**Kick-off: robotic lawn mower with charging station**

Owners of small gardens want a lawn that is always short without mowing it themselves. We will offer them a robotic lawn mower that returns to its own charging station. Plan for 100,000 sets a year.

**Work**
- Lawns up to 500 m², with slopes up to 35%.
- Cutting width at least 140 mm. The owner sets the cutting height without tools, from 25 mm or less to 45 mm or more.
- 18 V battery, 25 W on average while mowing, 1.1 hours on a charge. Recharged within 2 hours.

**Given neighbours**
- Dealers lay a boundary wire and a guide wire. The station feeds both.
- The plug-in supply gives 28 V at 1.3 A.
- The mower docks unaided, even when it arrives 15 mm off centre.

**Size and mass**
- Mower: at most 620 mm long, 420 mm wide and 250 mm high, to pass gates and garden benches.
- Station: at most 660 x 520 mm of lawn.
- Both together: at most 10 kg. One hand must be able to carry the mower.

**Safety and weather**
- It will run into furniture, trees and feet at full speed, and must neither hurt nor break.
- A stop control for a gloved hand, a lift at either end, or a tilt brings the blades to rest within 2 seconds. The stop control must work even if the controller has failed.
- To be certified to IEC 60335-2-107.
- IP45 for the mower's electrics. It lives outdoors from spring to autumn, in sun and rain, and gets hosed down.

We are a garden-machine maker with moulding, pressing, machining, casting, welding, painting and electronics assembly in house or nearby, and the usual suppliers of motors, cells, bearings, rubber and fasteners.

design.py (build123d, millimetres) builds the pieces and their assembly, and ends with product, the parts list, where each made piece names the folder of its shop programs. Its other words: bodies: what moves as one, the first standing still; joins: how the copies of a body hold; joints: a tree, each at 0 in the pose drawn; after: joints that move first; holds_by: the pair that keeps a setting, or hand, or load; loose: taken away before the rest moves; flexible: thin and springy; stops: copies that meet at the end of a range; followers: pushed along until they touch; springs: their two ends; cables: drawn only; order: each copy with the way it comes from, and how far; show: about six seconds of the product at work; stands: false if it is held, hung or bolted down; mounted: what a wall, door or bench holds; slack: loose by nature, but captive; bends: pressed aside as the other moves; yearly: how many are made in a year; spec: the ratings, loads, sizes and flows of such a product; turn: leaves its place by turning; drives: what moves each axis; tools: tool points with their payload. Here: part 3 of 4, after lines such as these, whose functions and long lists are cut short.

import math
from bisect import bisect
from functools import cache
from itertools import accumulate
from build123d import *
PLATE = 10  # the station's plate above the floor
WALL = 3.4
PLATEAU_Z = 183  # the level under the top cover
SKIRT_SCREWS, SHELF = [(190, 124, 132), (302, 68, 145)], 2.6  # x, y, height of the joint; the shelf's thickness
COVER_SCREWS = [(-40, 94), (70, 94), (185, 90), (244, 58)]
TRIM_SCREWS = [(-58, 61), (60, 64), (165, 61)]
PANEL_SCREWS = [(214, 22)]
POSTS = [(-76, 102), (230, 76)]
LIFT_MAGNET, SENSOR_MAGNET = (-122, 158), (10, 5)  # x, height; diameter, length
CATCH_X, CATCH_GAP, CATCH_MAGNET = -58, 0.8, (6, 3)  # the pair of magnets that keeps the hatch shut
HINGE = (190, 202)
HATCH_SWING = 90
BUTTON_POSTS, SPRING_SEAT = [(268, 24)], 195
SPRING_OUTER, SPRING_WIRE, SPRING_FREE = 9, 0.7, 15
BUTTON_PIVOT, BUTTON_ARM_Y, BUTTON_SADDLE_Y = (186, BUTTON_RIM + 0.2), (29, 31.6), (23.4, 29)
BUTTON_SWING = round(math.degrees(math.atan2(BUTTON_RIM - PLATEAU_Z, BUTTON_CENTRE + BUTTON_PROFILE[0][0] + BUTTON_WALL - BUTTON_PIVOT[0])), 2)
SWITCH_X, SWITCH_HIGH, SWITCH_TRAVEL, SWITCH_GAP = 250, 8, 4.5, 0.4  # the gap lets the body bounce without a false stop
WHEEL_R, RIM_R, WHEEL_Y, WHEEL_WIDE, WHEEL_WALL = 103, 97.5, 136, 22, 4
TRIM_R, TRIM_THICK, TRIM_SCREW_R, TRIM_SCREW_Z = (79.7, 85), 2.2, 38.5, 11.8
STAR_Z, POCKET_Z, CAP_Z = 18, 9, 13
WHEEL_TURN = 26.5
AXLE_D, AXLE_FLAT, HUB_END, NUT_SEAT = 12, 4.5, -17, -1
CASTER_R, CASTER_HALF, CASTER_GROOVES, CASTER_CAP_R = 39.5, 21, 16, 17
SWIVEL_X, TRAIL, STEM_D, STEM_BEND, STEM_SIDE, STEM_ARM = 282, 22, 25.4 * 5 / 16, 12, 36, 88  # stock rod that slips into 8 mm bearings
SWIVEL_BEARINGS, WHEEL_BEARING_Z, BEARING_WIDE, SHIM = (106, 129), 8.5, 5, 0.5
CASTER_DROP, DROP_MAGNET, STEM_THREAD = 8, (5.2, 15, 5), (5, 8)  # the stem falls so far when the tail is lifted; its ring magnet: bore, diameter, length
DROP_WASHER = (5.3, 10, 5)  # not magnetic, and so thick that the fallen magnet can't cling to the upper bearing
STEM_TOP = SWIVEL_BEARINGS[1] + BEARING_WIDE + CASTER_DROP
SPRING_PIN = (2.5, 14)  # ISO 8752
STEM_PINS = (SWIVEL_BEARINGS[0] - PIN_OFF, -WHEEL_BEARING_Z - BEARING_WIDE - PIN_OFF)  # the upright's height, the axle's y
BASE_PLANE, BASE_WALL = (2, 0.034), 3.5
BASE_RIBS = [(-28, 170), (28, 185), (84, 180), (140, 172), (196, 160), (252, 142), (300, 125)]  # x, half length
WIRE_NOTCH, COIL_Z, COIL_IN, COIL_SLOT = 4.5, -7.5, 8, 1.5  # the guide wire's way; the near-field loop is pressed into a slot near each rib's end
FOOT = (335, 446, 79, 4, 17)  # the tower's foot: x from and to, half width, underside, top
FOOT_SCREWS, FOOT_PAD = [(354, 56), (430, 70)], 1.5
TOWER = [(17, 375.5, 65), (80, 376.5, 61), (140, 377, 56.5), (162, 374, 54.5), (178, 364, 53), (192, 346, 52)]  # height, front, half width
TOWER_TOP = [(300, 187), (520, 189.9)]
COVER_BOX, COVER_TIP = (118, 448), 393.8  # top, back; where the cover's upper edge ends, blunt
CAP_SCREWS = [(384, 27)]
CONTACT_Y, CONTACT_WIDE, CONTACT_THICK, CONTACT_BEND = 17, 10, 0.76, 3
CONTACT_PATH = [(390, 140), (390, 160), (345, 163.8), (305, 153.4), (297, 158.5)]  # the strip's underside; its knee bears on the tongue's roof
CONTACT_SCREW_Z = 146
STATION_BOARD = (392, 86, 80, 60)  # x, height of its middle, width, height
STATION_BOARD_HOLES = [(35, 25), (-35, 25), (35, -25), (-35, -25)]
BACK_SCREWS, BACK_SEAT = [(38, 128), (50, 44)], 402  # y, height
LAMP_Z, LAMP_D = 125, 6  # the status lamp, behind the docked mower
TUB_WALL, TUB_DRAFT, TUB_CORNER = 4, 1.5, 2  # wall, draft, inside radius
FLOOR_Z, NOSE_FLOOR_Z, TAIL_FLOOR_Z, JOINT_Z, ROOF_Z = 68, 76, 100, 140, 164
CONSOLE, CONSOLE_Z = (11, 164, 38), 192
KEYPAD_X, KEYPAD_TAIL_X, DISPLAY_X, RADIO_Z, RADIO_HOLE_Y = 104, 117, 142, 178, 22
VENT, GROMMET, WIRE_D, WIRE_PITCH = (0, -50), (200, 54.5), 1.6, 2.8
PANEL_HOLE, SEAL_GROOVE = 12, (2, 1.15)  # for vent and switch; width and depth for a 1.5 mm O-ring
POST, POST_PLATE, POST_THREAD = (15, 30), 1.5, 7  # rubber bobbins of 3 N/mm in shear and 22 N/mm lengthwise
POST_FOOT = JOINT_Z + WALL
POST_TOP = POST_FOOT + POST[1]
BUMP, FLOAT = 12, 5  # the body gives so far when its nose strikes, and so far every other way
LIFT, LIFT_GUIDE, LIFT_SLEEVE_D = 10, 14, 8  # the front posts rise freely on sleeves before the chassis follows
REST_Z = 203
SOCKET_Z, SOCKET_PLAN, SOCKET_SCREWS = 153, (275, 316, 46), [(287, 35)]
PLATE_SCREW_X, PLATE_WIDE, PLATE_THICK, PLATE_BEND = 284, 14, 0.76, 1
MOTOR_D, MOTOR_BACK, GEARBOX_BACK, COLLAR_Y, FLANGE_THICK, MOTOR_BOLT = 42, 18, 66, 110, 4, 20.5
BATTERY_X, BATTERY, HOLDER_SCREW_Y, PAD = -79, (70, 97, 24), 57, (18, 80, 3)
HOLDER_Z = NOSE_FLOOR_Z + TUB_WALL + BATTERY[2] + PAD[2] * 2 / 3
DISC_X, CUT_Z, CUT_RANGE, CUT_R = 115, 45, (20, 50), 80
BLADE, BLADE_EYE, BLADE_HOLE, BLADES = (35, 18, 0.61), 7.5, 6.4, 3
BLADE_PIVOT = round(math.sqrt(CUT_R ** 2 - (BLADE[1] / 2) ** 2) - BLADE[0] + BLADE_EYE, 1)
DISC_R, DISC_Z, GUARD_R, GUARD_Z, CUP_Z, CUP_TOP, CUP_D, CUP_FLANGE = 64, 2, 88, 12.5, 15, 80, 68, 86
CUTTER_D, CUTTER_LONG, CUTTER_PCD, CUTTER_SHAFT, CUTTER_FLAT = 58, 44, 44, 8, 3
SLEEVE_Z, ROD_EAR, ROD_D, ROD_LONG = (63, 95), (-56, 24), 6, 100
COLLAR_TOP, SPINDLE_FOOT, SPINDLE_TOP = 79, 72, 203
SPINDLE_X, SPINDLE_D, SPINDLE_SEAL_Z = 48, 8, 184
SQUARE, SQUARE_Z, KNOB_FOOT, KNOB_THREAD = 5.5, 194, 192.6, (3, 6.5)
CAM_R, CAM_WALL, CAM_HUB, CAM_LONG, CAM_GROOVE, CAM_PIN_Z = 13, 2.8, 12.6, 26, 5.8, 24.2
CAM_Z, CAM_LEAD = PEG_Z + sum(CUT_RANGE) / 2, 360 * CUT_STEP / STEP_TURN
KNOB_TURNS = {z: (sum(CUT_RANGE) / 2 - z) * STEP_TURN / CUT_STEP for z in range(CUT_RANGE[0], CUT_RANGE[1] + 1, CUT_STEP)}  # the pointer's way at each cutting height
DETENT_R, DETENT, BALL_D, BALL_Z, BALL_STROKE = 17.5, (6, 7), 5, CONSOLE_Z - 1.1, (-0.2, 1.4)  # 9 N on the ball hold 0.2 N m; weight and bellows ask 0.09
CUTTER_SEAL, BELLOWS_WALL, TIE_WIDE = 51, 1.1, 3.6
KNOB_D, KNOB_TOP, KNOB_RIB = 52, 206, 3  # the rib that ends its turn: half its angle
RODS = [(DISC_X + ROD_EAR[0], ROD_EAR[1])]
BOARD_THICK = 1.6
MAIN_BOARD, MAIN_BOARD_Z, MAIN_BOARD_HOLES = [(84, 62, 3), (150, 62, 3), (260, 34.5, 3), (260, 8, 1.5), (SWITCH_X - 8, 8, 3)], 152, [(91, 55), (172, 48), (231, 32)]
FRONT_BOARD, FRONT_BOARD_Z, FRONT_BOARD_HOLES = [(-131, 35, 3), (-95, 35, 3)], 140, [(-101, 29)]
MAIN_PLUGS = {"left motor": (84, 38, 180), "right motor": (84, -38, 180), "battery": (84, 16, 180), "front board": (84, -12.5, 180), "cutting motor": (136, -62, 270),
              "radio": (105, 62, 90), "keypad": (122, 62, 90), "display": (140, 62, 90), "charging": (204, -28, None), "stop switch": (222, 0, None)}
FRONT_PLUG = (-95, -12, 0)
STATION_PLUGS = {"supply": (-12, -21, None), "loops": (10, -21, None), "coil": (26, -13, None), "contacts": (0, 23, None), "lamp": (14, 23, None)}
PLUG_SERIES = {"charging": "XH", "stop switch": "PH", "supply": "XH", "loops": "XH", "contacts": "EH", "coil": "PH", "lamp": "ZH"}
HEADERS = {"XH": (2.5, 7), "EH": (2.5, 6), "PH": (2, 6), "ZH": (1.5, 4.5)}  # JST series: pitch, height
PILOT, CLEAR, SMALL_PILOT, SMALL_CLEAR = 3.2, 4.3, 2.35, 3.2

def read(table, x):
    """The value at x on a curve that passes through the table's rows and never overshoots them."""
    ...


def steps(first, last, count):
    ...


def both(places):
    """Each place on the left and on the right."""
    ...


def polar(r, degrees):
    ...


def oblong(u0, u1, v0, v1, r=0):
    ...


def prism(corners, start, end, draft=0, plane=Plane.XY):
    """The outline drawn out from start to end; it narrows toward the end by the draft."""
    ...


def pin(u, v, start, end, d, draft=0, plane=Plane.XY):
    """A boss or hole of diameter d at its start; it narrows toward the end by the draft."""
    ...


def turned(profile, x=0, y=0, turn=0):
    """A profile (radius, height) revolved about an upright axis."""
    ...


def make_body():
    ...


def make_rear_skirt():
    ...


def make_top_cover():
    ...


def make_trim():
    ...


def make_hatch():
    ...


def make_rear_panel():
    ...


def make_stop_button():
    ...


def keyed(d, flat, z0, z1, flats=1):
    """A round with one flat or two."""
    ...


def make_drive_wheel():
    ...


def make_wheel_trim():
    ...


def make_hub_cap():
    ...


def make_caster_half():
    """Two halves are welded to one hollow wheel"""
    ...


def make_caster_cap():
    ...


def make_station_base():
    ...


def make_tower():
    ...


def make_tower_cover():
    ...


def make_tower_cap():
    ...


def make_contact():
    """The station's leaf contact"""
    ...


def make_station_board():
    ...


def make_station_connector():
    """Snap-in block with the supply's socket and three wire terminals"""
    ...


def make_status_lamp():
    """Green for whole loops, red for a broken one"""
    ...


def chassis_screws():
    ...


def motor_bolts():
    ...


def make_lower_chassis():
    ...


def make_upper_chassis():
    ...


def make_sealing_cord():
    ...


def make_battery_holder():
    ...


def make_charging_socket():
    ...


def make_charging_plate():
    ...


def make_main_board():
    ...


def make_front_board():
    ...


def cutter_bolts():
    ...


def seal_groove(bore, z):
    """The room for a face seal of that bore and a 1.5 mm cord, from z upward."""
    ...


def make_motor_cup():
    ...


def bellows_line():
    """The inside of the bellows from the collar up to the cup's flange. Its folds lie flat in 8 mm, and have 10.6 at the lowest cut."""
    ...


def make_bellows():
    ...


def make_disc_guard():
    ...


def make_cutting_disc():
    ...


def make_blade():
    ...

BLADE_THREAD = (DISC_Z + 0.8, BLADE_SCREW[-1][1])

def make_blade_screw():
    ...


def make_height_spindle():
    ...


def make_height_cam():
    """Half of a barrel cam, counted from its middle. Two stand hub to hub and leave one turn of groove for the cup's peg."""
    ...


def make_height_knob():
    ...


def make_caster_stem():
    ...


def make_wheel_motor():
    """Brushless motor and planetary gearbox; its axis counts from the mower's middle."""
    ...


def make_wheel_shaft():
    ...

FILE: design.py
def make_cutting_motor():
    foot, r = CUP_Z + WALL, CUTTER_D / 2
    with BuildPart() as motor:
        add(turned([(0, CUP_Z + 0.2), (11, CUP_Z + 0.2), (11, foot), (r, foot, 1), (r, foot + CUTTER_LONG, 4), (10, foot + CUTTER_LONG), (9, foot + CUTTER_LONG + 3), (0, foot + CUTTER_LONG + 3)]))
        add([pin(0, 0, CUP_Z, foot + 30, CUTTER_SHAFT + 0.1), pin(0, 0, foot + 10, foot + 30, 30.1), *(pin(x, y, foot, foot + 8, 4) for x, y in cutter_bolts())], mode=Mode.SUBTRACT)
    return motor.part


def make_cutting_rotor():
    foot, end = CUP_Z + WALL, DISC_Z + WALL
    with BuildPart() as rotor:
        add([keyed(CUTTER_SHAFT, CUTTER_FLAT, end, CUP_Z - 0.5), pin(0, 0, CUP_Z - 0.5, foot + 10.05, CUTTER_SHAFT), pin(0, 0, foot + 10.05, foot + 29.95, 30)])
        add(pin(0, 0, end, end + 9, 4), mode=Mode.SUBTRACT)
    return rotor.part


def make_battery():
    with BuildPart() as pack:
        Box(*BATTERY, align=(Align.CENTER, Align.CENTER, Align.MIN))
        fillet(edges(), 3)
    return pack.part


def make_display():
    with BuildPart() as display:
        add([prism(oblong(-18, 18, -33, 33, 4), 0, 1.5), prism(oblong(-13.5, 13.5, -28.5, 28.5, 1), -6, 0)])
    return display.part


def make_keypad():
    with BuildPart() as keypad:
        add(prism(oblong(-18, 19, -33, 33, 4), 0, 0.8))
        with BuildSketch(Plane.XY.offset(0.8)):
            with GridLocations(11, 12.5, 3, 5):
                RectangleRounded(8, 9.5, 2)
        extrude(amount=0.5)
    return keypad.part


def make_radio_module():
    with BuildPart() as radio:
        add([prism(oblong(-12, 12, -26, 26, 2), -BOARD_THICK, 0), prism(oblong(-9, 9, -9, 9), 0, 4), prism(oblong(-9, 9, -15, 15), -BOARD_THICK - 2.5, -BOARD_THICK)])
        with Locations(*both([(0, RADIO_HOLE_Y)])):
            Hole(SMALL_CLEAR / 2)
    return radio.part


def make_vent():
    with BuildPart() as vent:
        add(turned([(0, -10), (PANEL_HOLE / 2, -10), (PANEL_HOLE / 2, 0), (9.6, 0), (9.6, 5, 1.5), (0, 5)]))
        add(seal_groove(PANEL_HOLE + 1, 0), mode=Mode.SUBTRACT)
    return vent.part


def make_grommet():
    """Its waist is drawn free, 0.7 mm larger than the hole; each wire has a hole of its own."""
    with BuildPart() as grommet:
        add(turned([(0, -TUB_WALL - 2), (3.8, -TUB_WALL - 2), (5.2, -TUB_WALL), (4.35, -TUB_WALL), (4.35, 0), (5.5, 0), (5.5, 1.5), (0, 1.5)]))
        with GridLocations(WIRE_PITCH, 0, 2, 1):
            Hole(WIRE_D / 2)
    return grommet.part


def tube(bore, outside, long):
    with BuildPart() as ring_:
        with BuildSketch():
            Circle(outside / 2)
            Circle(bore / 2, mode=Mode.SUBTRACT)
        extrude(amount=long)
    return ring_.part


def make_button_spring():
    return tube(SPRING_OUTER - 2 * SPRING_WIRE, SPRING_OUTER, SPRING_SEAT - PLATEAU_Z)


def make_push_on_clip():
    with BuildPart() as clip:
        add(turned([(STEM_D / 2, 0.9), (5.2, 0), (7.5, 0), (7.5, 0.3), (5.3, 0.3), (STEM_D / 2, 1.3)]))
    return clip.part


def pan_screw(d, long, head, high, point):
    with BuildPart() as screw:
        add(turned([(0, -long), (d * (0.1 if point else 0.39), -long), (d / 2, (0.8 if point else 0.12) * d - long), (d / 2, 0), (head / 2, 0), (head / 2, high * 0.55), (head * 0.33, high), (0, high)]))
        add([prism(oblong(-u, u, -v, v), high / 2, high) for u, v in ((head / 4, d / 10), (d / 10, head / 4))], mode=Mode.SUBTRACT)
    return screw.part


def nut(d, flats, high, collar=0):
    with BuildPart() as nut_:
        with BuildSketch():
            RegularPolygon(flats / 2, 6, major_radius=False)
        extrude(amount=high)
        add([pin(0, 0, high, high + collar, flats - 1.2)] if collar else [])
        Hole(d / 2)
    return nut_.part


def o_ring(bore, cord):
    with BuildPart() as seal:
        Torus((bore + cord) / 2, cord / 2)
    return seal.part


def magnet(d, long):
    with BuildPart() as disc:
        Cylinder(d / 2, long, align=(Align.CENTER, Align.CENTER, Align.MIN))
    return disc.part


def make_guide_rod():
    with BuildPart() as rod:
        Cylinder(ROD_D / 2, ROD_LONG, align=(Align.CENTER, Align.CENTER, Align.MIN))
        chamfer(edges().filter_by(GeomType.CIRCLE), 0.5)
    return rod.part


def make_stop_switch():
    with BuildPart() as switch:
        add(turned([(0, -18), (PANEL_HOLE / 2 - 0.5, -18), (PANEL_HOLE / 2 - 0.5, -9), (PANEL_HOLE / 2, -9), (PANEL_HOLE / 2, 0), (9, 0), (9, 3, 0.8), (0, 3)]))
        add([seal_groove(PANEL_HOLE + 1, 0), pin(0, 0, -2 - SWITCH_TRAVEL, 1, 10.1), pin(0, 0, 0, 3, 9.1)], mode=Mode.SUBTRACT)
    return switch.part


def make_switch_plunger():
    with BuildPart() as plunger:
        add(turned([(0, -2), (5, -2), (5, 1), (4.5, 1), (4.5, SWITCH_HIGH, 0.5), (0, SWITCH_HIGH)]))
    return plunger.part


def make_spring_pin():
    """About its middle; free, it is 0.3 larger than its hole."""
    d, long = SPRING_PIN
    with BuildPart() as roll:
        Cylinder(d / 2 + 0.02, long)
        Cylinder(d / 2 - 0.5, long, mode=Mode.SUBTRACT)
        add(prism(oblong(-0.1, 0.1, 0, d), -long / 2, long / 2), mode=Mode.SUBTRACT)
    return roll.part


def make_detent_case():
    (d, long), floor = DETENT, BALL_Z - BALL_D / 2 - BALL_STROKE[1]
    with BuildPart() as case:
        add([pin(0, 0, CONSOLE_Z, CONSOLE_Z - long, d), pin(0, 0, CONSOLE_Z, CONSOLE_Z - 1, d + 0.5)])
        add(pin(0, 0, floor, BALL_Z - BALL_STROKE[0], BALL_D + 0.06), mode=Mode.SUBTRACT)
        with Locations((0, 0, BALL_Z - BALL_STROKE[0])):
            Sphere(BALL_D / 2 + 0.01, mode=Mode.SUBTRACT)
    return case.part


def make_detent_ball():
    with BuildPart() as ball:
        Sphere(BALL_D / 2)
    return ball.part


def make_post_plate():
    """The steel plate and nut that are bonded into each end of a post."""
    with BuildPart() as plate:
        add([pin(0, 0, 0, POST_PLATE, POST[0]), pin(0, 0, 0, POST_THREAD + 1, 7)])
        add(pin(0, 0, 0, POST_THREAD, 4), mode=Mode.SUBTRACT)
    return plate.part


def make_body_post():
    """The rubber between the plates; it shears when the body strikes something."""
    d, long = POST
    with BuildPart() as post:
        add(pin(0, 0, POST_PLATE, long - POST_PLATE, d))
        add([pin(0, 0, 0, POST_THREAD + 1, 7), pin(0, 0, long, long - POST_THREAD - 1, 7)], mode=Mode.SUBTRACT)
    return post.part


def make_battery_pad():
    with BuildPart() as pad:
        Box(*PAD, align=(Align.CENTER, Align.CENTER, Align.MIN))
    return pad.part


def cable_tie(bore):
    with BuildPart() as tie:
        add(tube(bore, bore + 2.2, TIE_WIDE))
        add(prism(oblong(bore / 2 + 0.3, bore / 2 + 5, -3, 3), 0, TIE_WIDE))
    return tie.part


# Places in the product

UP = Pos(0, 0, PLATE)
DOWNWARD = Rot(180, 0, 0)
CUTTER = UP * Pos(DISC_X, 0, CUT_Z)
AXLES = [UP * Pos(0, 0, WHEEL_R) * Rot(side * -90, 0, 0) for side in (-1, 1)]
SHAFTS = [axle * Rot(0, 0, side * 90 + WHEEL_TURN) for axle, side in zip(AXLES, (-1, 1))]
WHEELS = [shaft * Pos(0, 0, WHEEL_Y) for shaft in SHAFTS]
SWIVEL = UP * Pos(SWIVEL_X, 0, 0)
ROLLER = [SWIVEL * Pos(-TRAIL, 0, CASTER_R) * Rot(side * -90, 0, 0) for side in (-1, 1)]
BLADE_SEATS = [CUTTER * Rot(0, 0, 360 / BLADES * k) * Pos(BLADE_PIVOT, 0, 0) for k in range(BLADES)]
CASTER_BEARINGS = [SWIVEL * Pos(0, 0, z) for z in SWIVEL_BEARINGS] + [half * Pos(0, 0, WHEEL_BEARING_Z) for half in ROLLER]
BEARING_FACES = [CASTER_BEARINGS[0] * DOWNWARD] + [seat * Pos(0, 0, BEARING_WIDE) for seat in CASTER_BEARINGS[2:]]
SWITCH = UP * Pos(SWITCH_X, 0, ROOF_Z)
SPINDLE = UP * Pos(SPINDLE_X, 0, 0) * Rot(0, 0, KNOB_TURNS[CUT_Z])
SPRING_PINS = [SWIVEL * Pos(0, 0, STEM_PINS[0]) * Rot(-90, 0, 0), SWIVEL * Pos(-TRAIL, STEM_PINS[1], CASTER_R) * Rot(0, 90, 180), *(SPINDLE * Pos(0, 0, CAM_Z + side * CAM_PIN_Z) * Rot(side * 90, 0, 0) for side in (-1, 1))]
LIFT_STOP = POST_FOOT - LIFT_GUIDE - LIFT
CUFFS = [(2 * (r + BELLOWS_WALL), z + rise) for (r, z), rise in zip((bellows_line()[0], bellows_line()[-1]), (1.5, -TIE_WIDE - 1.2))]


def from_above(places, z):
    return [UP * Pos(x, y, z) for x, y, *_ in places]


def from_below(places, z):
    return [place * DOWNWARD for place in from_above(places, z)]


def from_behind(places, x):
    return [UP * Pos(x, y, z) * Rot(0, 90, 0) for y, z in places]


SCREWS = {
    "chassis": from_above(chassis_screws(), JOINT_Z + WALL),
    "left motor": [AXLES[0] * Pos(u, v, COLLAR_Y + FLANGE_THICK) for u, v in motor_bolts()],
    "right motor": [AXLES[1] * Pos(u, v, COLLAR_Y + FLANGE_THICK) for u, v in motor_bolts()],
    "holder": from_above(both([(BATTERY_X, HOLDER_SCREW_Y)]), HOLDER_Z + 2.5),
    "socket": from_above(both(SOCKET_SCREWS), JOINT_Z + WALL),
    "cover": from_below(both(COVER_SCREWS), PLATEAU_Z - WALL),
    "trim": from_below(both(TRIM_SCREWS), PLATEAU_Z - WALL),
    "panel": from_below(both(PANEL_SCREWS), PLATEAU_Z - WALL),
    "skirt": [UP * Pos(x, y, z - SHELF - 0.02) * DOWNWARD for x, y, z in both(SKIRT_SCREWS)],
    "foot": from_below(both(FOOT_SCREWS), FOOT[3] - BASE_WALL - FOOT_PAD),
    "cap": from_below(both(CAP_SCREWS), read(TOWER_TOP, CAP_SCREWS[0][0]) - WALL - 0.03),
    "back": from_behind([(side * y, z) for y, z in BACK_SCREWS for side in (-1, 1)], BACK_SEAT + WALL),
}
SMALL_SCREWS = {
    "main board": from_below(both(MAIN_BOARD_HOLES), MAIN_BOARD_Z - BOARD_THICK),
    "front board": from_below(both(FRONT_BOARD_HOLES), FRONT_BOARD_Z - BOARD_THICK),
    "radio": from_below(both([(KEYPAD_X, RADIO_HOLE_Y)]), RADIO_Z - BOARD_THICK),
    "plates": from_above(both([(PLATE_SCREW_X, CONTACT_Y)]), SOCKET_Z + PLATE_THICK),
    "button": from_below(both(BUTTON_POSTS), PLATEAU_Z - WALL - 0.8),
    **{name: [wheel * Rot(0, 0, 120 * k) * Pos(TRIM_SCREW_R, 0, TRIM_SCREW_Z) * DOWNWARD for k in range(3)] for name, wheel in zip(("left trim", "right trim"), WHEELS)},
    "contacts": from_behind([(side * CONTACT_Y, CONTACT_SCREW_Z) for side in (-1, 1)], CONTACT_PATH[0][0] + CONTACT_THICK),
    "station board": from_behind([(y, STATION_BOARD[1] + z) for y, z in STATION_BOARD_HOLES], STATION_BOARD[0] + BOARD_THICK),
}
POST_SCREWS = from_above(both(POSTS), POST_TOP + WALL) + from_below(both(POSTS[1:]), JOINT_Z)


def copies(piece, places):
    return [place * piece for place in places]


if __name__ == "__main__":
    assembly = Compound(children=[
        UP * make_station_base(),  # Station base-1
        UP * make_tower(),  # Tower-1
        UP * make_tower_cover(),  # Tower cover-1
        UP * make_tower_cap(),  # Tower cap-1
        *copies(make_contact(), [UP * Pos(0, side * CONTACT_Y, 0) for side in (-1, 1)]),  # Station contact
        UP * Plane.YZ.offset(STATION_BOARD[0]).location * Pos(0, STATION_BOARD[1], 0) * make_station_board(),  # Station board-1
        UP * make_station_connector(),  # Station connector-1
        UP * Pos(read([row[:2] for row in TOWER], LAMP_Z) - 0.05, 0, LAMP_Z) * Rot(0, -90, 0) * make_status_lamp(),  # Status lamp-1
        UP * make_body(),  # Body-1
        UP * make_rear_skirt(),  # Rear skirt-1
        UP * make_top_cover(),  # Top cover-1
        UP * make_trim(),  # Trim-1
        UP * make_hatch(),  # Hatch-1
        UP * make_rear_panel(),  # Rear panel-1
        UP * make_stop_button(),  # Stop button-1
        *copies(make_button_spring(), from_above(both(BUTTON_POSTS), PLATEAU_Z)),  # Button spring
        UP * Pos(LIFT_MAGNET[0], 0, LIFT_MAGNET[1]) * magnet(*SENSOR_MAGNET),  # Sensor magnet-1
        *copies(magnet(*CATCH_MAGNET), [UP * Pos(CATCH_X, 0, z) for z in (REST_Z - CATCH_GAP / 2 - CATCH_MAGNET[1], REST_Z + CATCH_GAP / 2)]),  # Catch magnet
        *copies(make_body_post(), from_above(both(POSTS), POST_FOOT)),  # Body post
        *copies(make_post_plate(), from_above(both(POSTS), POST_FOOT) + from_below(both(POSTS), POST_TOP)),  # Post plate
        *copies(pan_screw(4, 10, 8, 3.1, False), [seat * Pos(0, 0, 0.8) for seat in POST_SCREWS]),  # Post screw
        *copies(tube(4.3, LIFT_SLEEVE_D, LIFT_GUIDE + LIFT), from_above(both(POSTS[:1]), LIFT_STOP)),  # Lift sleeve
        *copies(tube(4.3, 12, 1), from_below(both(POSTS[:1]), LIFT_STOP)),  # Lift washer
        *copies(pan_screw(4, 30, 8, 3.1, False), from_below(both(POSTS[:1]), LIFT_STOP - 1)),  # Lift screw
        UP * make_lower_chassis(),  # Lower chassis-1
        UP * make_upper_chassis(),  # Upper chassis-1
        UP * make_sealing_cord(),  # Sealing cord-1
        UP * Pos(*VENT, ROOF_Z) * make_vent(),  # Vent-1
        UP * Pos(*VENT, ROOF_Z - TUB_WALL - 5) * nut(PANEL_HOLE, 17, 5),  # Vent nut-1
        SWITCH * make_stop_switch(),  # Stop switch-1
        SWITCH * make_switch_plunger(),  # Switch plunger-1
        SWITCH * Pos(0, 0, -TUB_WALL - 2.5) * nut(PANEL_HOLE, 15, 2.5),  # Switch nut-1
        *copies(o_ring(PANEL_HOLE + 1, 1.5), from_above([VENT, (SWITCH_X, 0)], ROOF_Z + SEAL_GROOVE[1] / 2)),  # Panel seal
        UP * Pos(*GROMMET, ROOF_Z) * make_grommet(),  # Grommet-1
        UP * Pos(BATTERY_X, 0, NOSE_FLOOR_Z + TUB_WALL) * make_battery(),  # Battery-1
        UP * Pos(BATTERY_X, 0, NOSE_FLOOR_Z + TUB_WALL + BATTERY[2]) * make_battery_pad(),  # Battery pad-1
        UP * Pos(BATTERY_X, 0, HOLDER_Z) * make_battery_holder(),  # Battery holder-1
        UP * Pos(0, 0, MAIN_BOARD_Z) * DOWNWARD * make_main_board(),  # Main board-1
        UP * Pos(0, 0, FRONT_BOARD_Z) * DOWNWARD * make_front_board(),  # Front board-1
        UP * Pos(KEYPAD_X, 0, RADIO_Z) * make_radio_module(),  # Radio module-1
        UP * Pos(DISPLAY_X, 0, CONSOLE_Z) * make_display(),  # Display-1
        UP * Pos(KEYPAD_X, 0, CONSOLE_Z) * make_keypad(),  # Keypad-1
        UP * make_charging_socket(),  # Charging socket-1
        *copies(make_charging_plate(), from_above(both([(0, CONTACT_Y)]), SOCKET_Z)),  # Charging plate
        *copies(make_wheel_motor(), AXLES),  # Wheel motor
        *copies(make_wheel_shaft(), SHAFTS),  # Wheel shaft
        *copies(o_ring(44, 2), [axle * Pos(0, 0, COLLAR_Y + 0.75) for axle in AXLES]),  # Motor seal
        *copies(make_drive_wheel(), WHEELS),  # Drive wheel
        *copies(make_wheel_trim(), WHEELS),  # Wheel trim
        *copies(tube(8.4, 16, 1.6), [wheel * Pos(0, 0, NUT_SEAT) for wheel in WHEELS] + [face * Pos(0, 0, SHIM) for face in BEARING_FACES]),  # Wheel washer
        *copies(nut(8, 13, 6.8, 2.4), [wheel * Pos(0, 0, NUT_SEAT + 1.6) for wheel in WHEELS]),  # Wheel nut
        *copies(make_hub_cap(), [wheel * Pos(0, 0, CAP_Z) for wheel in WHEELS]),  # Hub cap
        SWIVEL * make_caster_stem(),  # Caster stem-1
        *copies(make_caster_half(), ROLLER),  # Caster half
        ROLLER[1] * Pos(0, 0, CASTER_HALF) * make_caster_cap(),  # Caster cap-1
        *copies(tube(10.7, 16, BEARING_WIDE), CASTER_BEARINGS),  # Bearing outer ring
        *copies(tube(8, 10.6, BEARING_WIDE), CASTER_BEARINGS),  # Bearing inner ring
        CASTER_BEARINGS[0] * Pos(0, 0, BEARING_WIDE) * tube(8.2, 10, SWIVEL_BEARINGS[1] - SWIVEL_BEARINGS[0] - BEARING_WIDE),  # Swivel spacer-1
        ROLLER[0] * Pos(0, 0, -WHEEL_BEARING_Z) * tube(8.2, 10, 2 * WHEEL_BEARING_Z),  # Caster spacer-1
        *copies(tube(8.1, 10, SHIM), BEARING_FACES),  # Shim
        BEARING_FACES[2] * Pos(0, 0, SHIM + 1.6) * make_push_on_clip(),  # Push-on clip-1
        *copies(make_spring_pin(), SPRING_PINS),  # Spring pin
        SWIVEL * Pos(0, 0, STEM_TOP) * tube(*DROP_WASHER),  # Drop washer-1
        SWIVEL * Pos(0, 0, STEM_TOP + DROP_WASHER[2]) * tube(*DROP_MAGNET),  # Drop magnet-1
        SWIVEL * Pos(0, 0, STEM_TOP + DROP_WASHER[2] + DROP_MAGNET[2]) * pan_screw(5, 16, 9.5, 3.7, False),  # Drop screw-1
        CUTTER * make_motor_cup(),  # Motor cup-1
        CUTTER * Pos(0, 0, CUP_Z + WALL - SEAL_GROOVE[1] / 2) * o_ring(CUTTER_SEAL, 1.5),  # Cutter seal-1
        CUTTER * make_cutting_motor(),  # Cutting motor-1
        CUTTER * make_cutting_rotor(),  # Cutting rotor-1
        CUTTER * make_disc_guard(),  # Disc guard-1
        CUTTER * make_cutting_disc(),  # Cutting disc-1
        *copies(make_blade(), BLADE_SEATS),  # Blade
        *copies(make_blade_screw(), BLADE_SEATS),  # Blade screw
        *copies(nut(4, 7, 3.2, 1.8), [seat * Pos(0, 0, DISC_Z + WALL) for seat in BLADE_SEATS]),  # Blade nut
        *copies(pan_screw(4, 12, 8, 3.1, False), [CUTTER * Pos(x, y, z) * DOWNWARD for x, y, z in [*((x, y, GUARD_Z) for x, y in cutter_bolts()), (0, 0, DISC_Z - 0.8)]]),  # Cutter screw
        *copies(tube(4.3, 9, 0.8), [CUTTER * Pos(0, 0, DISC_Z - 0.8), *from_above(both(BUTTON_POSTS), PLATEAU_Z - WALL - 0.8), *POST_SCREWS]),  # Washer
        UP * Pos(DISC_X, 0, 0) * make_bellows(),  # Bellows-1
        UP * Pos(DISC_X, 0, CUFFS[0][1]) * cable_tie(CUFFS[0][0]),  # Lower tie-1
        UP * Pos(DISC_X, 0, CUFFS[1][1]) * cable_tie(CUFFS[1][0]),  # Upper tie-1
        *copies(make_guide_rod(), from_above(both(RODS), SPINDLE_FOOT)),  # Guide rod
        SPINDLE * make_height_spindle(),  # Height spindle-1
        *copies(make_height_cam(), [SPINDLE * Pos(0, 0, CAM_Z) * Rot(turn, 0, 0) for turn in (0, 180)]),  # Height cam
        UP * Pos(SPINDLE_X - DETENT_R, 0, 0) * make_detent_case(),  # Detent case-1
        UP * Pos(SPINDLE_X - DETENT_R, 0, BALL_Z) * make_detent_ball(),  # Detent ball-1
        SPINDLE * Pos(0, 0, SPINDLE_SEAL_Z) * o_ring(6.5, 1.2),  # Spindle seal-1
        SPINDLE * make_height_knob(),  # Height knob-1
        SPINDLE * Pos(0, 0, KNOB_TOP) * pan_screw(3, 8, 5.6, 2.4, False),  # Knob screw-1
        *copies(pan_screw(3.9, 13, 7.4, 3.2, True), [place for places in SCREWS.values() for place in places]),  # Housing screw
        *copies(pan_screw(2.9, 9.5, 5.5, 2.4, True), [place for places in SMALL_SCREWS.values() for place in places]),  # Small screw
    ])


def named(piece, *numbers):
    return [f"{piece}-{n}" for n in numbers]


def screws(*groups):
    """The names of the thread-forming screws of these groups."""
    names = []
    for piece, table in (("Housing screw", SCREWS), ("Small screw", SMALL_SCREWS)):
        owners = [group for group, places in table.items() for _ in places]
        names += [f"{piece}-{k + 1}" for k, group in enumerate(owners) if group in groups]
    return names


def made(name, material, finish, **more):
    return {name: {"folder": name.lower().replace(" ", "_"), "material": material, "finish": finish, **more}}


def at(x, y, z):
    return [x, y, z + PLATE]


def put(names, way=None, travel=None, **more):
    return {"put": [names] if isinstance(names, str) else names, **({"from": way, "travel": travel} if way else {}), **more}


def retainer(n):
    """What lies on the stem outside its nth loaded bearing: the shim bears on the inner ring alone."""
    return [f"Shim-{n}", f"Wheel washer-{n + 2}"]


def post(n):
    """A rubber post and its two plates."""
    return [f"Body post-{n}", *named("Post plate", n, n + 4)]


def thread(male, d, pitch, start, end):
    return {"male": male, "d": d, "pitch": pitch, "from": list(start), "to": list(end)}


ABOVE, BELOW, BEHIND, AHEAD, LEFT, RIGHT = [0, 0, 1], [0, 0, -1], [1, 0, 0], [-1, 0, 0], [0, -1, 0], [0, 1, 0]
SIDES = (("left", 1, LEFT, RIGHT), ("right", 2, RIGHT, LEFT))
GREY, SILVER, TURQUOISE, BLACK, CHARCOAL, ORANGE = "#454545 plastic", "#9a9a9a plastic", "#00b5c9 plastic", "#121212 plastic", "#222223 plastic", "#ff5a0f plastic"
WHEEL_MOTOR = "brushless gear motor 42 mm, 18 V 12 W, 100:1, with Hall sensors and shaft seal"
CUTTING_MOTOR = "brushless motor 58 mm, 18 V 35 W, 2500 rpm, with Hall sensors and sealed bearings"
STOP_SWITCH = "push switch M12, IP67, normally closed, opens after 0.7 mm of its 4.5 mm travel, with leads"
RUBBER_POST = "rubber bobbin mount {} x {}, M4 both ends, 45 Shore A".format(*POST)
BALL_PLUNGER = "press-fit ball plunger {} x {}, stainless, 6 to 12 N".format(*DETENT)
CUTTER_FOOT = CUP_Z + WALL
NOSE_UP = round(math.degrees(LIFT / (POSTS[1][0] - POSTS[0][0])), 2)


def cable(d, finish, body, *points, far=None):
    """A cable through points of one body; the last lies on the far body."""
    line = [Vector(*at(*p)) for p in points]
    runs = [(b - a).normalized() for a, b in zip(line, line[1:])]
    ways = [(a + b).normalized() for a, b in zip(runs[:1] + runs, runs + runs[-1:])]
    bodies = [body] * (len(line) - 1) + [far or body]
    return {"d": d, "finish": finish, "through": [[name, list(p), [round(v, 2) for v in way]] for name, p, way in zip(bodies, line, ways)]}


def mouth(name, drop=3):
    """The first two points of a cable that leaves a plug of the main board."""
    x, y, way = MAIN_PLUGS[name]
    return [(x + u, -y - v, MAIN_BOARD_Z - BOARD_THICK - drop) for u, v in (polar(out, way) for out in (0, 3))]


def console_lead(d, name, *rest):
    """Round the main board's edge and over its back, up into the console."""
    x, y, _ = MAIN_PLUGS[name]
    return cable(d, "grey plastic", "chassis", *mouth(name, 2.2), (x, -y - 7.5, MAIN_BOARD_Z + 0.5), (x, -y - 3, MAIN_BOARD_Z + 4.8), (x, -38, MAIN_BOARD_Z + 4.8), *rest)


def charging_lead(side, finish, *rest):
    (x, y, _), (u, v), off = MAIN_PLUGS["charging"], GROMMET, side * WIRE_PITCH / 2
    return cable(WIRE_D, finish, "chassis", (x + off, -y, 143.4), (x + off, -y, 139), (x + off - 1, 6 - y, 131), (u + off, v - 6, 131), (u + off, v, 140), (u + off, v, ROOF_Z - 8), (u + off, v, ROOF_Z + 2),
                 (u + 8, v - off, 172), (228, 52 - off, 169), (246, 43 - off, 169), (262, 37 - off, 168), *rest, (PLATE_SCREW_X - 4.5, -side * CONTACT_Y, SOCKET_Z + PLATE_THICK))


def station_plug(name, side=0):
    y, z, _ = STATION_PLUGS[name]
    pitch, high = HEADERS[PLUG_SERIES[name]]
    return [(STATION_BOARD[0] + BOARD_THICK + out, y + side * pitch / 2, STATION_BOARD[1] + z) for out in (high, 10)]


# The leads lie in loops, so that the lid can be lifted 62 mm off the spindle and tilted, or the tower's cover drawn 90 mm back, before they are unplugged.
MOTOR_LEAD = [(56, 43, 146), (30, 63, 143), (-7, 80, 139), (-30, 71, 139), (-39, 54, 137), (-40, 30, 128), (-39, 11, 120), (-29, 3, 111), (-18, 7, 105), (-14, MOTOR_BACK - 3, WHEEL_R), (-14, MOTOR_BACK, WHEEL_R)]
CUTTER_LEAD = [(136, 74, 145), (136, 81, 135), (143, 80, 121), (164, 65, 115), (188, 49, 114), (208, 28, 113), (210, 0, 115), (199, -22, 123), (180, -26, 132), (160, -20, 135), (143, -15, 134), (132, -14, 127),
               (DISC_X + 3, -15, CUT_Z + CUTTER_FOOT + CUTTER_LONG)]
STATION_LEADS = {"supply": [(421, -16, 66), (440, -39, 76), (434, -53, 104), (411, -41, 111), (405, -21, 90), (414, -14, 76), (424, -12, 71), (COVER_BOX[1] - 16, -12, 70)],
                 "loops": [(421, 14, 66), (436, 38, 76), (435, 52, 95), (422, 50, 110), (406, 29, 106), (406, 15, 89), (415, 10, 76), (424, 9, 71), (COVER_BOX[1] - 16, 9, 70)]}
BATTERY_LEAD = [(66, -13.5, 146.4), (54, -12.6, 146.4), (36, -13, 145), (0, -14, 139), (-40, -12, 135), (-72, -14, 129), (-86, -30, 124), (-76, -46, 121), (-60, -42, 117), (-56, -30, NOSE_FLOOR_Z + TUB_WALL + BATTERY[2])]
COIL = [(412, 3, 30), (410, 2, 12), (410, 2, 0), (402, 12, COIL_Z), (372, 70, COIL_Z), *((x + run, half - COIL_IN, COIL_Z) for x, half in BASE_RIBS[::-1] for run in (8, 3, -3, -8)), (-66, 148, COIL_Z), (-73, 110, COIL_Z)]

product = {
    "name": "Robotic lawn mower with charging station",
    "yearly": 100000,
    "pieces": {
        **made("Station base", "PP", "#292929 plastic"), **made("Tower", "ASA", GREY), **made("Tower cover", "ASA", GREY), **made("Tower cap", "ASA", TURQUOISE),
        **made("Station contact", "phosphor bronze", "nickel", flexible=True), **made("Station board", "FR4", "green"),
        **made("Body", "ASA", GREY), **made("Rear skirt", "ASA", "#343435 plastic"), **made("Top cover", "ASA", SILVER), **made("Trim", "ASA", TURQUOISE),
        **made("Hatch", "ASA", BLACK), **made("Rear panel", "ASA", BLACK), **made("Stop button", "ASA", ORANGE), **made("Button spring", "stainless steel 304", "stainless steel"),
        **made("Lower chassis", "PC-ABS", BLACK), **made("Upper chassis", "PC-ABS", BLACK),
        **made("Battery holder", "PP-GF30", BLACK), **made("Main board", "FR4", "green"), **made("Front board", "FR4", "green"),
        **made("Charging socket", "PBT-GF30", BLACK), **made("Charging plate", "brass C260", "nickel"),
        **made("Drive wheel", "PP-GF30", CHARCOAL), **made("Wheel trim", "ASA", TURQUOISE), **made("Hub cap", "PP", CHARCOAL),
        **made("Caster stem", "stainless steel 304", "stainless steel", threads=[thread(False, STEM_THREAD[0], 0.8, (0, 0, STEM_TOP), (0, 0, STEM_TOP - STEM_THREAD[1]))]),
        **made("Caster half", "PP", CHARCOAL), **made("Caster cap", "PP", CHARCOAL),
        **made("Motor cup", "PA6-GF30", BLACK), **made("Height cam", "acetal (POM)", "white plastic"),
        **made("Disc guard", "PP", CHARCOAL), **made("Cutting disc", "PA6-GF30", BLACK), **made("Blade", "stainless steel 420", "stainless steel"),
        **made("Blade screw", "bolt steel 23MnB4", "zinc steel", threads=[thread(True, 4, 0.7, (0, 0, BLADE_THREAD[0]), (0, 0, BLADE_THREAD[1]))]),
        **made("Bellows", "rubber EPDM", "black rubber"), **made("Height knob", "acetal (POM)", ORANGE),
        **made("Height spindle", "cold-heading steel C10C", "zinc steel", threads=[thread(False, KNOB_THREAD[0], 0.5, (0, 0, SPINDLE_TOP), (0, 0, SPINDLE_TOP - KNOB_THREAD[1]))]),
        "Wheel motor": {"bought": WHEEL_MOTOR, "material": "steel", "finish": "zinc steel", "grams": 500},
        "Wheel shaft": {"bought": WHEEL_MOTOR, "material": "steel", "finish": "steel", "grams": 55, "threads": [thread(True, 8, 1.25, (0, 0, WHEEL_Y + NUT_SEAT - 0.5), (0, 0, WHEEL_Y + NUT_SEAT + 11.5))]},
        "Cutting motor": {"bought": CUTTING_MOTOR, "material": "steel", "finish": "zinc steel", "grams": 380, "threads": [thread(False, 4, 0.7, (x, y, CUTTER_FOOT), (x, y, CUTTER_FOOT + 8)) for x, y in cutter_bolts()]},
        "Cutting rotor": {"bought": CUTTING_MOTOR, "material": "steel", "finish": "steel", "grams": 110, "threads": [thread(False, 4, 0.7, (0, 0, DISC_Z + WALL), (0, 0, DISC_Z + WALL + 9))]},

        "Battery": {"bought": "lithium-ion pack 18 V 2.1 Ah, five 18650 cells with protection board and thermistor", "material": "PP", "finish": BLACK, "grams": 290},
        "Display": {"bought": "graphic LCD module 2.1 inch, 3.3 V, with window", "material": "glass", "finish": "#8d9a86 plastic", "grams": 22},
        "Keypad": {"bought": "membrane keypad, 15 keys, START and ON/OFF on lines of their own, self-adhesive", "material": "PET", "finish": "grey plastic", "grams": 4},
        "Radio module": {"bought": "868 MHz radio module with satellite receiver and compass, 3.3 V", "material": "FR4", "finish": "green plastic", "grams": 14},
        "Station connector": {"bought": "snap-in connector block, supply socket 28 V 2 A and three loop wire terminals", "material": "PA6", "finish": BLACK, "grams": 14},
        "Status lamp": {"bought": "panel LED for a 6 mm hole, red and green, 2 V 10 mA, IP67, with two leads", "material": "PC", "finish": "green plastic", "grams": 0.8},
        "Body post": {"bought": RUBBER_POST, "material": "rubber NR", "finish": "black rubber", "grams": 5},
        "Post plate": {"bought": RUBBER_POST, "material": "steel", "finish": "zinc steel", "grams": 3, "threads": [thread(False, 4, 0.7, (0, 0, 0), (0, 0, POST_THREAD))]},
        **{f"Detent {name}": {"bought": BALL_PLUNGER, "material": "stainless steel 420", "finish": "stainless steel", "grams": 0.5} for name in ("case", "ball")},
        "Drop magnet": {"bought": "neodymium ring magnet {1} x {0} x {2}, N42, epoxy coated".format(*DROP_MAGNET), "material": "steel", "finish": "black paint", "grams": 5.8},
        "Sealing cord": {"bought": "sealing cord 4 mm, closed-cell EPDM foam", "material": "foam", "finish": "black foam", "grams": 7},
        "Vent": {"bought": "screw-in membrane vent M12 x 1.5, IP67", "material": "PA6", "finish": "grey plastic", "grams": 2, "threads": [thread(True, PANEL_HOLE, 1.5, (0, 0, -1), (0, 0, -10))]},
        "Vent nut": {"bought": "gland lock nut M12 x 1.5", "material": "PA6", "finish": "grey plastic", "grams": 0.8, "threads": [thread(False, PANEL_HOLE, 1.5, (0, 0, 0), (0, 0, 5))]},
        "Grommet": {"bought": "sealing grommet for an 8 mm hole and two 1.6 mm wires", "material": "rubber EPDM", "finish": "black rubber", "grams": 0.4},
        "Push-on clip": {"bought": "push-on retaining clip for 8 mm shaft, stainless", "material": "stainless steel 304", "finish": "stainless steel", "grams": 0.4},
        **{name: {"bought": f"{size}, stainless", "material": "stainless steel 304", "finish": "stainless steel", "grams": grams} for name, size, grams in (
            ("Swivel spacer", "spacer sleeve 8.2 x 10 x 18", 3.7), ("Caster spacer", "spacer sleeve 8.2 x 10 x 17", 3.5), ("Shim", "shim ring 8 x 10 x 0.5", 0.1),
            ("Guide rod", f"ground shaft {ROD_D} h8 x {ROD_LONG}", 22), ("Lift sleeve", f"spacer sleeve 4.3 x {LIFT_SLEEVE_D} x {LIFT_GUIDE + LIFT}", 6.8), ("Lift washer", "wide washer ISO 7093, 4.3 x 12 x 1", 0.8),
            ("Spring pin", "slotted spring pin ISO 8752, {} x {}".format(*SPRING_PIN), 0.35), ("Drop washer", "spacer washer {} x {} x {}".format(*DROP_WASHER), 2.2))},
        **{name: {"bought": f"pan head screw M{d} x {long} with locking patch, stainless", "material": "stainless steel 304", "finish": "stainless steel", "grams": grams, "threads": [thread(True, d, pitch, (0, 0, 0), (0, 0, -long))]}
           for name, d, pitch, long, grams in (("Cutter screw", 4, 0.7, 12, 1.9), ("Knob screw", 3, 0.5, 8, 0.7), ("Post screw", 4, 0.7, 10, 1.7), ("Lift screw", 4, 0.7, 30, 3.3), ("Drop screw", 5, 0.8, 16, 3.6))},
        **{name: {"bought": "cable tie 3.6 x 300", "material": "PA6", "finish": BLACK, "grams": 1.3, "flexible": True} for name in ("Lower tie", "Upper tie")},
        "Battery pad": {"bought": "foam pad 18 x 80 x 3, closed-cell EPDM", "material": "foam", "finish": "black foam", "grams": 0.7},
        "Stop switch": {"bought": STOP_SWITCH, "material": "PA6", "finish": BLACK, "grams": 5, "threads": [thread(True, PANEL_HOLE, 0.75, (0, 0, -1), (0, 0, -9))]},
        "Switch plunger": {"bought": STOP_SWITCH, "material": "PA6", "finish": BLACK, "grams": 0.7},
        "Switch nut": {"bought": "panel nut M12 x 0.75, 15 across flats", "material": "brass C360", "finish": "nickel", "grams": 1.7, "threads": [thread(False, PANEL_HOLE, 0.75, (0, 0, 0), (0, 0, 2.5))]},
        **{f"Bearing {ring_} ring": {"bought": "sealed ball bearing 688-2RS, 8 x 16 x 5, stainless", "material": "stainless steel 420", "finish": "stainless steel", "grams": grams} for ring_, grams in (("outer", 2.6), ("inner", 1.3))},
        "Motor seal": {"bought": "ORING 44x2"}, "Cutter seal": {"bought": f"ORING {CUTTER_SEAL}x1.5"}, "Panel seal": {"bought": "ORING 13x1.5"}, "Spindle seal": {"bought": "ORING 6.5x1.2"},
        "Sensor magnet": {"bought": "MAGNET {}x{}".format(*SENSOR_MAGNET)}, "Catch magnet": {"bought": "MAGNET {}x{}".format(*CATCH_MAGNET)},
        **{name: {"bought": size, "finish": "stainless steel"} for name, size in (
            ("Wheel washer", "ISO7089 M8"), ("Wheel nut", "ISO7040 M8"), ("Blade nut", "ISO10511 M4"), ("Washer", "ISO7089 M4"),
            ("Housing screw", "TAPPING 3.9x13"), ("Small screw", "TAPPING 2.9x9.5"))},
    },
    "bodies": {
        "station": ["Station base-1"],
        "chassis": [*(f"{name}-1" for name in ("Lower chassis", "Upper chassis", "Sealing cord", "Vent", "Vent nut", "Stop switch", "Switch nut", "Grommet", "Battery", "Battery pad", "Battery holder", "Main board", "Front board", "Radio module", "Display", "Keypad", "Charging socket", "Bellows", "Lower tie", "Upper tie", "Detent case")),
                    *(copy for name in ("Charging plate", "Wheel motor", "Motor seal", "Panel seal", "Bearing outer ring", "Guide rod") for copy in named(name, 1, 2)),
                    *named("Body post", 3, 4), *named("Post plate", 3, 4), *named("Post screw", 5, 6), *named("Washer", 8, 9),
                    *screws("chassis", "left motor", "right motor", "holder", "socket", "main board", "front board", "radio", "plates")],
        "body": ["Body-1", "Rear skirt-1", "Top cover-1", "Trim-1", "Rear panel-1", "Sensor magnet-1", "Catch magnet-1", *named("Button spring", 1, 2), *screws("cover", "trim", "panel", "skirt"),
                 *named("Post plate", 5, 6, 7, 8), *named("Post screw", 1, 2, 3, 4), *named("Washer", 4, 5, 6, 7)],
        **{f"{side} lift": [f"{name}-{n}" for name in ("Body post", "Post plate", "Lift sleeve", "Lift washer", "Lift screw")] for side, n, _, _ in SIDES},
        "hatch": ["Hatch-1", "Catch magnet-2"],
        "button": ["Stop button-1", *named("Washer", 2, 3), *screws("button")],
        "plunger": ["Switch plunger-1"],
        **{f"{side} wheel": [*(f"{name}-{n}" for name in ("Drive wheel", "Wheel shaft", "Wheel trim", "Wheel washer", "Wheel nut", "Hub cap")), *screws(f"{side} trim")] for side, n, _, _ in SIDES},
        "swivel": [*named("Bearing inner ring", 1, 2), "Swivel spacer-1"],
        "caster stem": [*(f"{name}-1" for name in ("Caster stem", "Caster spacer", "Push-on clip", "Drop washer", "Drop magnet", "Drop screw")), *named("Bearing inner ring", 3, 4), *named("Spring pin", 1, 2), *retainer(1), *retainer(2), *retainer(3)],
        "caster wheel": [*named("Caster half", 1, 2), "Caster cap-1", *named("Bearing outer ring", 3, 4)],
        "knob": ["Height spindle-1", *named("Height cam", 1, 2), *named("Spring pin", 3, 4), "Spindle seal-1", "Height knob-1", "Knob screw-1"],
        "ball": ["Detent ball-1"],
        "cutter": ["Motor cup-1", "Cutter seal-1", "Cutting motor-1", "Disc guard-1", *named("Cutter screw", 1, 2, 3, 4)],
        "disc": ["Cutting disc-1", "Cutting rotor-1", "Cutter screw-5", "Washer-1", *named("Blade screw", 1, 2, 3), *named("Blade nut", 1, 2, 3)],
        **{f"blade {n}": [f"Blade-{n}"] for n in (1, 2, 3)},
    },
    "joins": [
        ["Station connector-1", "Tower cover-1", "snap"], ["Status lamp-1", "Tower-1", "glue"], ["Grommet-1", "Upper chassis-1", "snap"],
        ["Display-1", "Upper chassis-1", "glue"], ["Keypad-1", "Upper chassis-1", "glue"],
        ["Sensor magnet-1", "Body-1", "glue"], ["Catch magnet-1", "Body-1", "glue"], ["Catch magnet-2", "Hatch-1", "glue"],
        ["Detent case-1", "Upper chassis-1", "press"], *([f"Spring pin-{n}", shaft, "press"] for n, shaft in enumerate(("Caster stem-1", "Caster stem-1", "Height spindle-1", "Height spindle-1"), 1)),
        # The bellows' cuffs are stretched over collar and cup, and sealed by the ties.
        ["Bellows-1", "Lower chassis-1", "press"], ["Lower tie-1", "Bellows-1", "tie"], ["Upper tie-1", "Bellows-1", "tie"],
        *([f"Hub cap-{n}", f"Drive wheel-{n}", "snap"] for n in (1, 2)), ["Caster cap-1", "Caster half-2", "snap"],
        ["Caster half-1", "Caster half-2", "weld"],  # on a hot plate; the rib that melts away is not drawn
        # The moulded seats only centre the bearings; shoulders, spacers, pins and a clip hold them along the stem.
        *([f"Bearing outer ring-{n}", seat, "press"] for n, seat in zip((1, 2, 3, 4), ("Lower chassis-1", "Lower chassis-1", "Caster half-1", "Caster half-2"))),
        ["Push-on clip-1", "Caster stem-1", "clamp"],
    ],
    "joints": [
        # The mower is free on the ground and only stands on the plate
        {"name": "travel", "type": "turn-slide", "on": "station", "moves": "chassis", "at": at(0, 0, WHEEL_R), "axis": AHEAD, "about": ABOVE, "range": {"slide": [0, 600], "turn": [-90, 90]}, "after": {"travel.slide": 600}, "loose": True},
        *({"name": f"{side} wheel", "type": "hinge", "on": "chassis", "moves": f"{side} wheel", "at": at(0, out[1] * WHEEL_Y, WHEEL_R), "axis": LEFT} for side, _, out, _ in SIDES),
        {"name": "caster swivel", "type": "hinge", "on": "chassis", "moves": "swivel", "at": at(SWIVEL_X, 0, SWIVEL_BEARINGS[0]), "axis": ABOVE, "after": {"travel.slide": 100}},
        {"name": "caster drop", "type": "slide", "on": "swivel", "moves": "caster stem", "at": at(SWIVEL_X, 0, SWIVEL_BEARINGS[0]), "axis": BELOW, "range": [0, CASTER_DROP], "after": {"travel.slide": 600}},
        {"name": "caster wheel", "type": "hinge", "on": "caster stem", "moves": "caster wheel", "at": at(SWIVEL_X - TRAIL, 0, CASTER_R), "axis": LEFT},
        {"name": "height knob", "type": "hinge", "on": "chassis", "moves": "knob", "at": at(SPINDLE_X, 0, CONSOLE_Z), "axis": BELOW, "range": [KNOB_TURNS[CUT_Z] - KNOB_TURNS[z] for z in CUT_RANGE], "holds_by": ["Detent ball-1", "Height knob-1"]},
        {"name": "detent", "type": "slide", "on": "chassis", "moves": "ball", "at": at(SPINDLE_X - DETENT_R, 0, BALL_Z), "axis": BELOW, "range": list(BALL_STROKE)},
        {"name": "cutting height", "type": "slide", "on": "chassis", "moves": "cutter", "at": at(RODS[0][0], -RODS[0][1], CUT_Z + CUP_TOP), "axis": ABOVE, "range": [z - CUT_Z for z in CUT_RANGE]},
        {"name": "disc", "type": "hinge", "on": "cutter", "moves": "disc", "at": at(DISC_X, 0, CUT_Z + CUP_Z), "axis": ABOVE},
        *({"name": f"blade {k + 1}", "type": "hinge", "on": "disc", "moves": f"blade {k + 1}", "at": list(seat.position), "axis": ABOVE, "slack": True} for k, seat in enumerate(BLADE_SEATS)),
        # The posts alone guide the body. They take 0.86 J in the nose's 12 mm, where full speed brings 0.55 J; the mower reverses at half speed. Lifted, the nose tips up about the rear posts.
        # The body gives 5 mm sideways as well, where the console stops it; that is no joint
        {"name": "body", "type": "turn-slide", "on": "chassis", "moves": "body", "at": at(POSTS[1][0], 0, POST_FOOT + POST[1] / 2), "axis": BEHIND, "about": RIGHT, "range": {"slide": [-FLOAT, BUMP], "turn": [0, NOSE_UP]}, "after": {"travel.slide": 100}},
        *({"name": f"{side} lift", "type": "slide", "on": "chassis", "moves": f"{side} lift", "at": at(POSTS[0][0], out[1] * POSTS[0][1], JOINT_Z), "axis": ABOVE, "range": [0, LIFT]} for side, _, out, _ in SIDES),
        # Shut, magnets hold the hatch with 4 N, where its weight pulls 0.6 N; open, it leans past centre on its teeth. Between the two a hand holds it
        {"name": "hatch", "type": "hinge", "on": "body", "moves": "hatch", "at": at(HINGE[0], 0, HINGE[1]), "axis": RIGHT, "range": [0, HATCH_SWING], "holds_by": "hand"},
        {"name": "stop button", "type": "hinge", "on": "body", "moves": "button", "at": at(BUTTON_PIVOT[0], 0, BUTTON_PIVOT[1]), "axis": RIGHT, "range": [0, BUTTON_SWING]},
        {"name": "stop switch", "type": "slide", "on": "chassis", "moves": "plunger", "at": at(SWITCH_X, 0, ROOF_Z), "axis": BELOW, "range": [0, SWITCH_TRAVEL]},
    ],
    "stops": [
        *({"joint": "cutting height", "at": z - CUT_Z, "between": ["Motor cup-1", half]} for z, half in zip(CUT_RANGE, ("Lower chassis-1", "Upper chassis-1"))),
        *({"joint": "height knob", "at": KNOB_TURNS[CUT_Z] - KNOB_TURNS[z], "between": ["Height knob-1", "Upper chassis-1"]} for z in CUT_RANGE),
        *({"joint": "detent", "at": stroke, "between": ["Detent ball-1", "Detent case-1"]} for stroke in BALL_STROKE),
        {"joint": "caster drop", "at": 0, "between": ["Shim-1", "Bearing inner ring-1"]}, {"joint": "caster drop", "at": CASTER_DROP, "between": ["Drop washer-1", "Bearing inner ring-2"]},
        *({"joint": f"{side} lift", "at": rise, "between": [f"{name}-{n}", "Upper chassis-1"]} for side, n, _, _ in SIDES for rise, name in ((0, "Post plate"), (LIFT, "Lift washer"))),
        *({"joint": "stop switch", "at": stroke, "between": ["Switch plunger-1", "Stop switch-1"]} for stroke in (0, SWITCH_TRAVEL)),
        {"joint": "stop button", "at": 0, "between": ["Washer-2", "Body-1"]}, {"joint": "stop button", "at": BUTTON_SWING, "between": ["Stop button-1", "Body-1"]},
        *({"joint": "hatch", "at": angle, "between": ["Hatch-1", "Body-1"]} for angle in (0, HATCH_SWING)),
    ],
    "followers": [{"joint": joint, "between": pair, "toward": -1} for joint, pair in (
        ("stop switch", ["Switch plunger-1", "Stop button-1"]), ("cutting height", ["Motor cup-1", "Height cam-1"]), ("detent", ["Detent ball-1", "Height knob-1"]))]
                 + [{"joint": "caster drop", "between": ["Caster half-1", "Station base-1"], "toward": 1}],
    "springs": [{"copy": f"Button spring-{k + 1}", "from": ["body", at(x, y, PLATEAU_Z)], "to": ["button", at(x, y, SPRING_SEAT)]} for k, (x, y) in enumerate(both(BUTTON_POSTS))]
               + [{"copy": f"Body post-{n}", "from": [foot, at(x, y, POST_FOOT + POST_PLATE)], "to": ["body", at(x, y, POST_TOP - POST_PLATE)]}
                  for n, foot, (x, y) in zip((1, 2, 3, 4), ("left lift", "right lift", "chassis", "chassis"), both(POSTS))],
    # The bellows' upper cuff and its tie grip the cup and ride with it while the folds give; they are listed with the chassis
    "bends": [*([f"Station contact-{n}", f"Charging plate-{n}"] for n in (1, 2)), ["Bellows-1", "Motor cup-1"], ["Upper tie-1", "Motor cup-1"]],
    "drives": [
        *({"joint": f"{side} wheel", "by": [f"Wheel motor-{n}", f"Wheel shaft-{n}"], "rated": 2, "peak": 4, "speed": 216} for side, n, _, _ in SIDES),
        {"joint": "disc", "by": ["Cutting motor-1", "Cutting rotor-1"], "rated": 0.1, "peak": 0.15, "speed": 15000},
    ],
    "tools": [{"on": "Cutting disc-1", "at": at(DISC_X, 0, CUT_Z), "payload_kg": 0}],
    # Rails: 28 V 1.3 A from the plug-in supply (a bought unit that stands apart and is not drawn) through the station's connector, its 2.5 A fuse, the contacts and plates (plus on the right) to the charger,
    #   which gives the pack 1.5 A up to 20.8 V by itself, also when the pack is flat or the mower is off; 18 V 6 A peak from the battery through the main board's 7 A fuse and its power switch,
    #   which the ON/OFF key closes; 3.3 V 0.3 A from the main board's converter; 5 V 30 mA in the station.
    # Wheel motors (limited to 1.5 A) and cutting motor (3 A): one DRV8316 (8 A) each, on an eight-core lead that also brings the Hall sensors back to the controller. Shorted windings brake the disc and hold the wheels.
    # Front loop coils, the sensor for a lifted nose and for collisions, and the frost sensor: on the front board, by its ribbon. Rear loop coils, the caster's drop sensor, tilt sensor and buzzer: on the main board.
    #   Display, keypad and radio: a lead each. The station's lamp: a lead from its board.
    # Stop button: its foot opens the sealed switch in the roof. That clears a latch, whose gates take the drive off all three motors and brake them whatever the controller does, until START is pressed.
    "cables": [
        *(cable(4.5, "black rubber", "chassis", *mouth(f"{side} motor"), *((x, out[1] * y, z) for x, y, z in MOTOR_LEAD)) for side, _, out, _ in SIDES),
        cable(4.5, "black rubber", "chassis", *mouth("cutting motor"), *CUTTER_LEAD, far="cutter"),
        cable(4, "red plastic", "chassis", *mouth("battery", 4), *BATTERY_LEAD),
        cable(3, "grey plastic", "chassis", *((MAIN_PLUGS["stop switch"][0] + run, 0, z) for run, z in ((0, 144.4), (1, 138), (14, 129), (27, 138))), (SWITCH_X, 0, ROOF_Z - 18)),
        *(cable(1, "grey plastic", "chassis", *((x, y + core, z) for x, y, z in (*mouth("front board"), (66, 12.5, 147), (40, 12.5, 147), (-40, 12, 141), *((FRONT_PLUG[0] + out, -FRONT_PLUG[1], 136) for out in (10, 0)))))
          for core in steps(-3.5, 3.5, 8)),  # the ribbon's cores
        console_lead(1, "display", (141, -26, 166), (DISPLAY_X, -20, CONSOLE_Z - 6)),
        console_lead(0.3, "keypad", (120, -10, 168), (KEYPAD_TAIL_X + 1, 0, 180), (KEYPAD_TAIL_X, 0, 186), (KEYPAD_TAIL_X, 0, CONSOLE_Z)),
        console_lead(1, "radio", (KEYPAD_X, -18, 162), (KEYPAD_X, -10, RADIO_Z - 4.1)),
        charging_lead(-1, "red plastic", (272, 30, 163)), charging_lead(1, "black plastic", (272, 22, 164), (274, 0, 161), (276, -12, 159)),
        *(cable(4, "black rubber", "station", *station_plug(name), *loop) for name, loop in STATION_LEADS.items()),
        cable(2, "grey plastic", "station", *station_plug("lamp"), (408, 12, 116), (404, 5, 123), (396, 0, LAMP_Z), (read([row[:2] for row in TOWER], LAMP_Z) + 11, 0, LAMP_Z)),
        *(cable(1.6, finish, "station", *station_plug("contacts", side), (409, side * 5, 117), (403, side * 14, 133), (CONTACT_PATH[0][0] + CONTACT_THICK, side * CONTACT_Y, CONTACT_PATH[0][1] + 1.5))
          for side, finish in ((-1, "black plastic"), (1, "red plastic"))),
        cable(1.6, "green plastic", "station", *station_plug("coil", 1), (412, 26, 62), *COIL, *((x, -y, z) for x, y, z in COIL[::-1]), (412, 22, 60), *station_plug("coil", -1)[::-1]),  # the near-field loop
    ],
    "order": [
        put("Station base-1"),
        {"group": "tower", "steps": [
            put("Tower-1"), put("Status lamp-1", AHEAD, 15), put(named("Station contact", 1, 2), BEHIND, 130), put(screws("contacts"), BEHIND, 20),
            put("Station board-1", BEHIND, 60), put(screws("station board"), BEHIND, 20),
            {"group": "tower back", "steps": [put("Tower cover-1"), put("Station connector-1", BEHIND, 25)]},
            put("@tower back", BEHIND, 60), put(screws("back"), BEHIND, 60), put("Tower cap-1", ABOVE, 40), put(screws("cap"), BELOW, 20)]},
        put("@tower", ABOVE, 30), put(screws("foot"), BELOW, 20),
        {"group": "mower", "steps": [
            put("Lower chassis-1"), put("Bellows-1", ABOVE, 70), put("Lower tie-1", in_place="tied"),
            {"group": "cup", "steps": [
                put("Motor cup-1"), put("Cutter seal-1", ABOVE, 70), put(["Cutting motor-1", "Cutting rotor-1"], ABOVE, 90),
                {"group": "cam", "steps": [
                    put("Height spindle-1"), put("Height cam-1", BELOW, 60), put("Height cam-2", ABOVE, 105), put(named("Spring pin", 3, 4), [*polar(1, KNOB_TURNS[CUT_Z] + 90), 0], 20), put("Spindle seal-1", in_place="opened")]},
                put("@cam", AHEAD, 20)]},
            put("@cup", ABOVE, 100), put("Upper tie-1", in_place="tied"), put(named("Guide rod", 1, 2), ABOVE, 70), put("Disc guard-1", BELOW, 30), put(named("Cutter screw", 1, 2, 3, 4), BELOW, 30),
            *(step for side, n, out, _ in SIDES for step in (
                {"group": f"{side} drive", "steps": [put([f"Wheel motor-{n}", f"Wheel shaft-{n}"]), put(f"Motor seal-{n}", [0, -out[1], 0], 110)]},
                put(f"@{side} drive", out, 110), put(screws(f"{side} motor"), out, 20))),
            put(["Bearing outer ring-1", "Bearing inner ring-1"], BELOW, 20), put("Swivel spacer-1", ABOVE, 40), put(["Bearing outer ring-2", "Bearing inner ring-2"], ABOVE, 20),
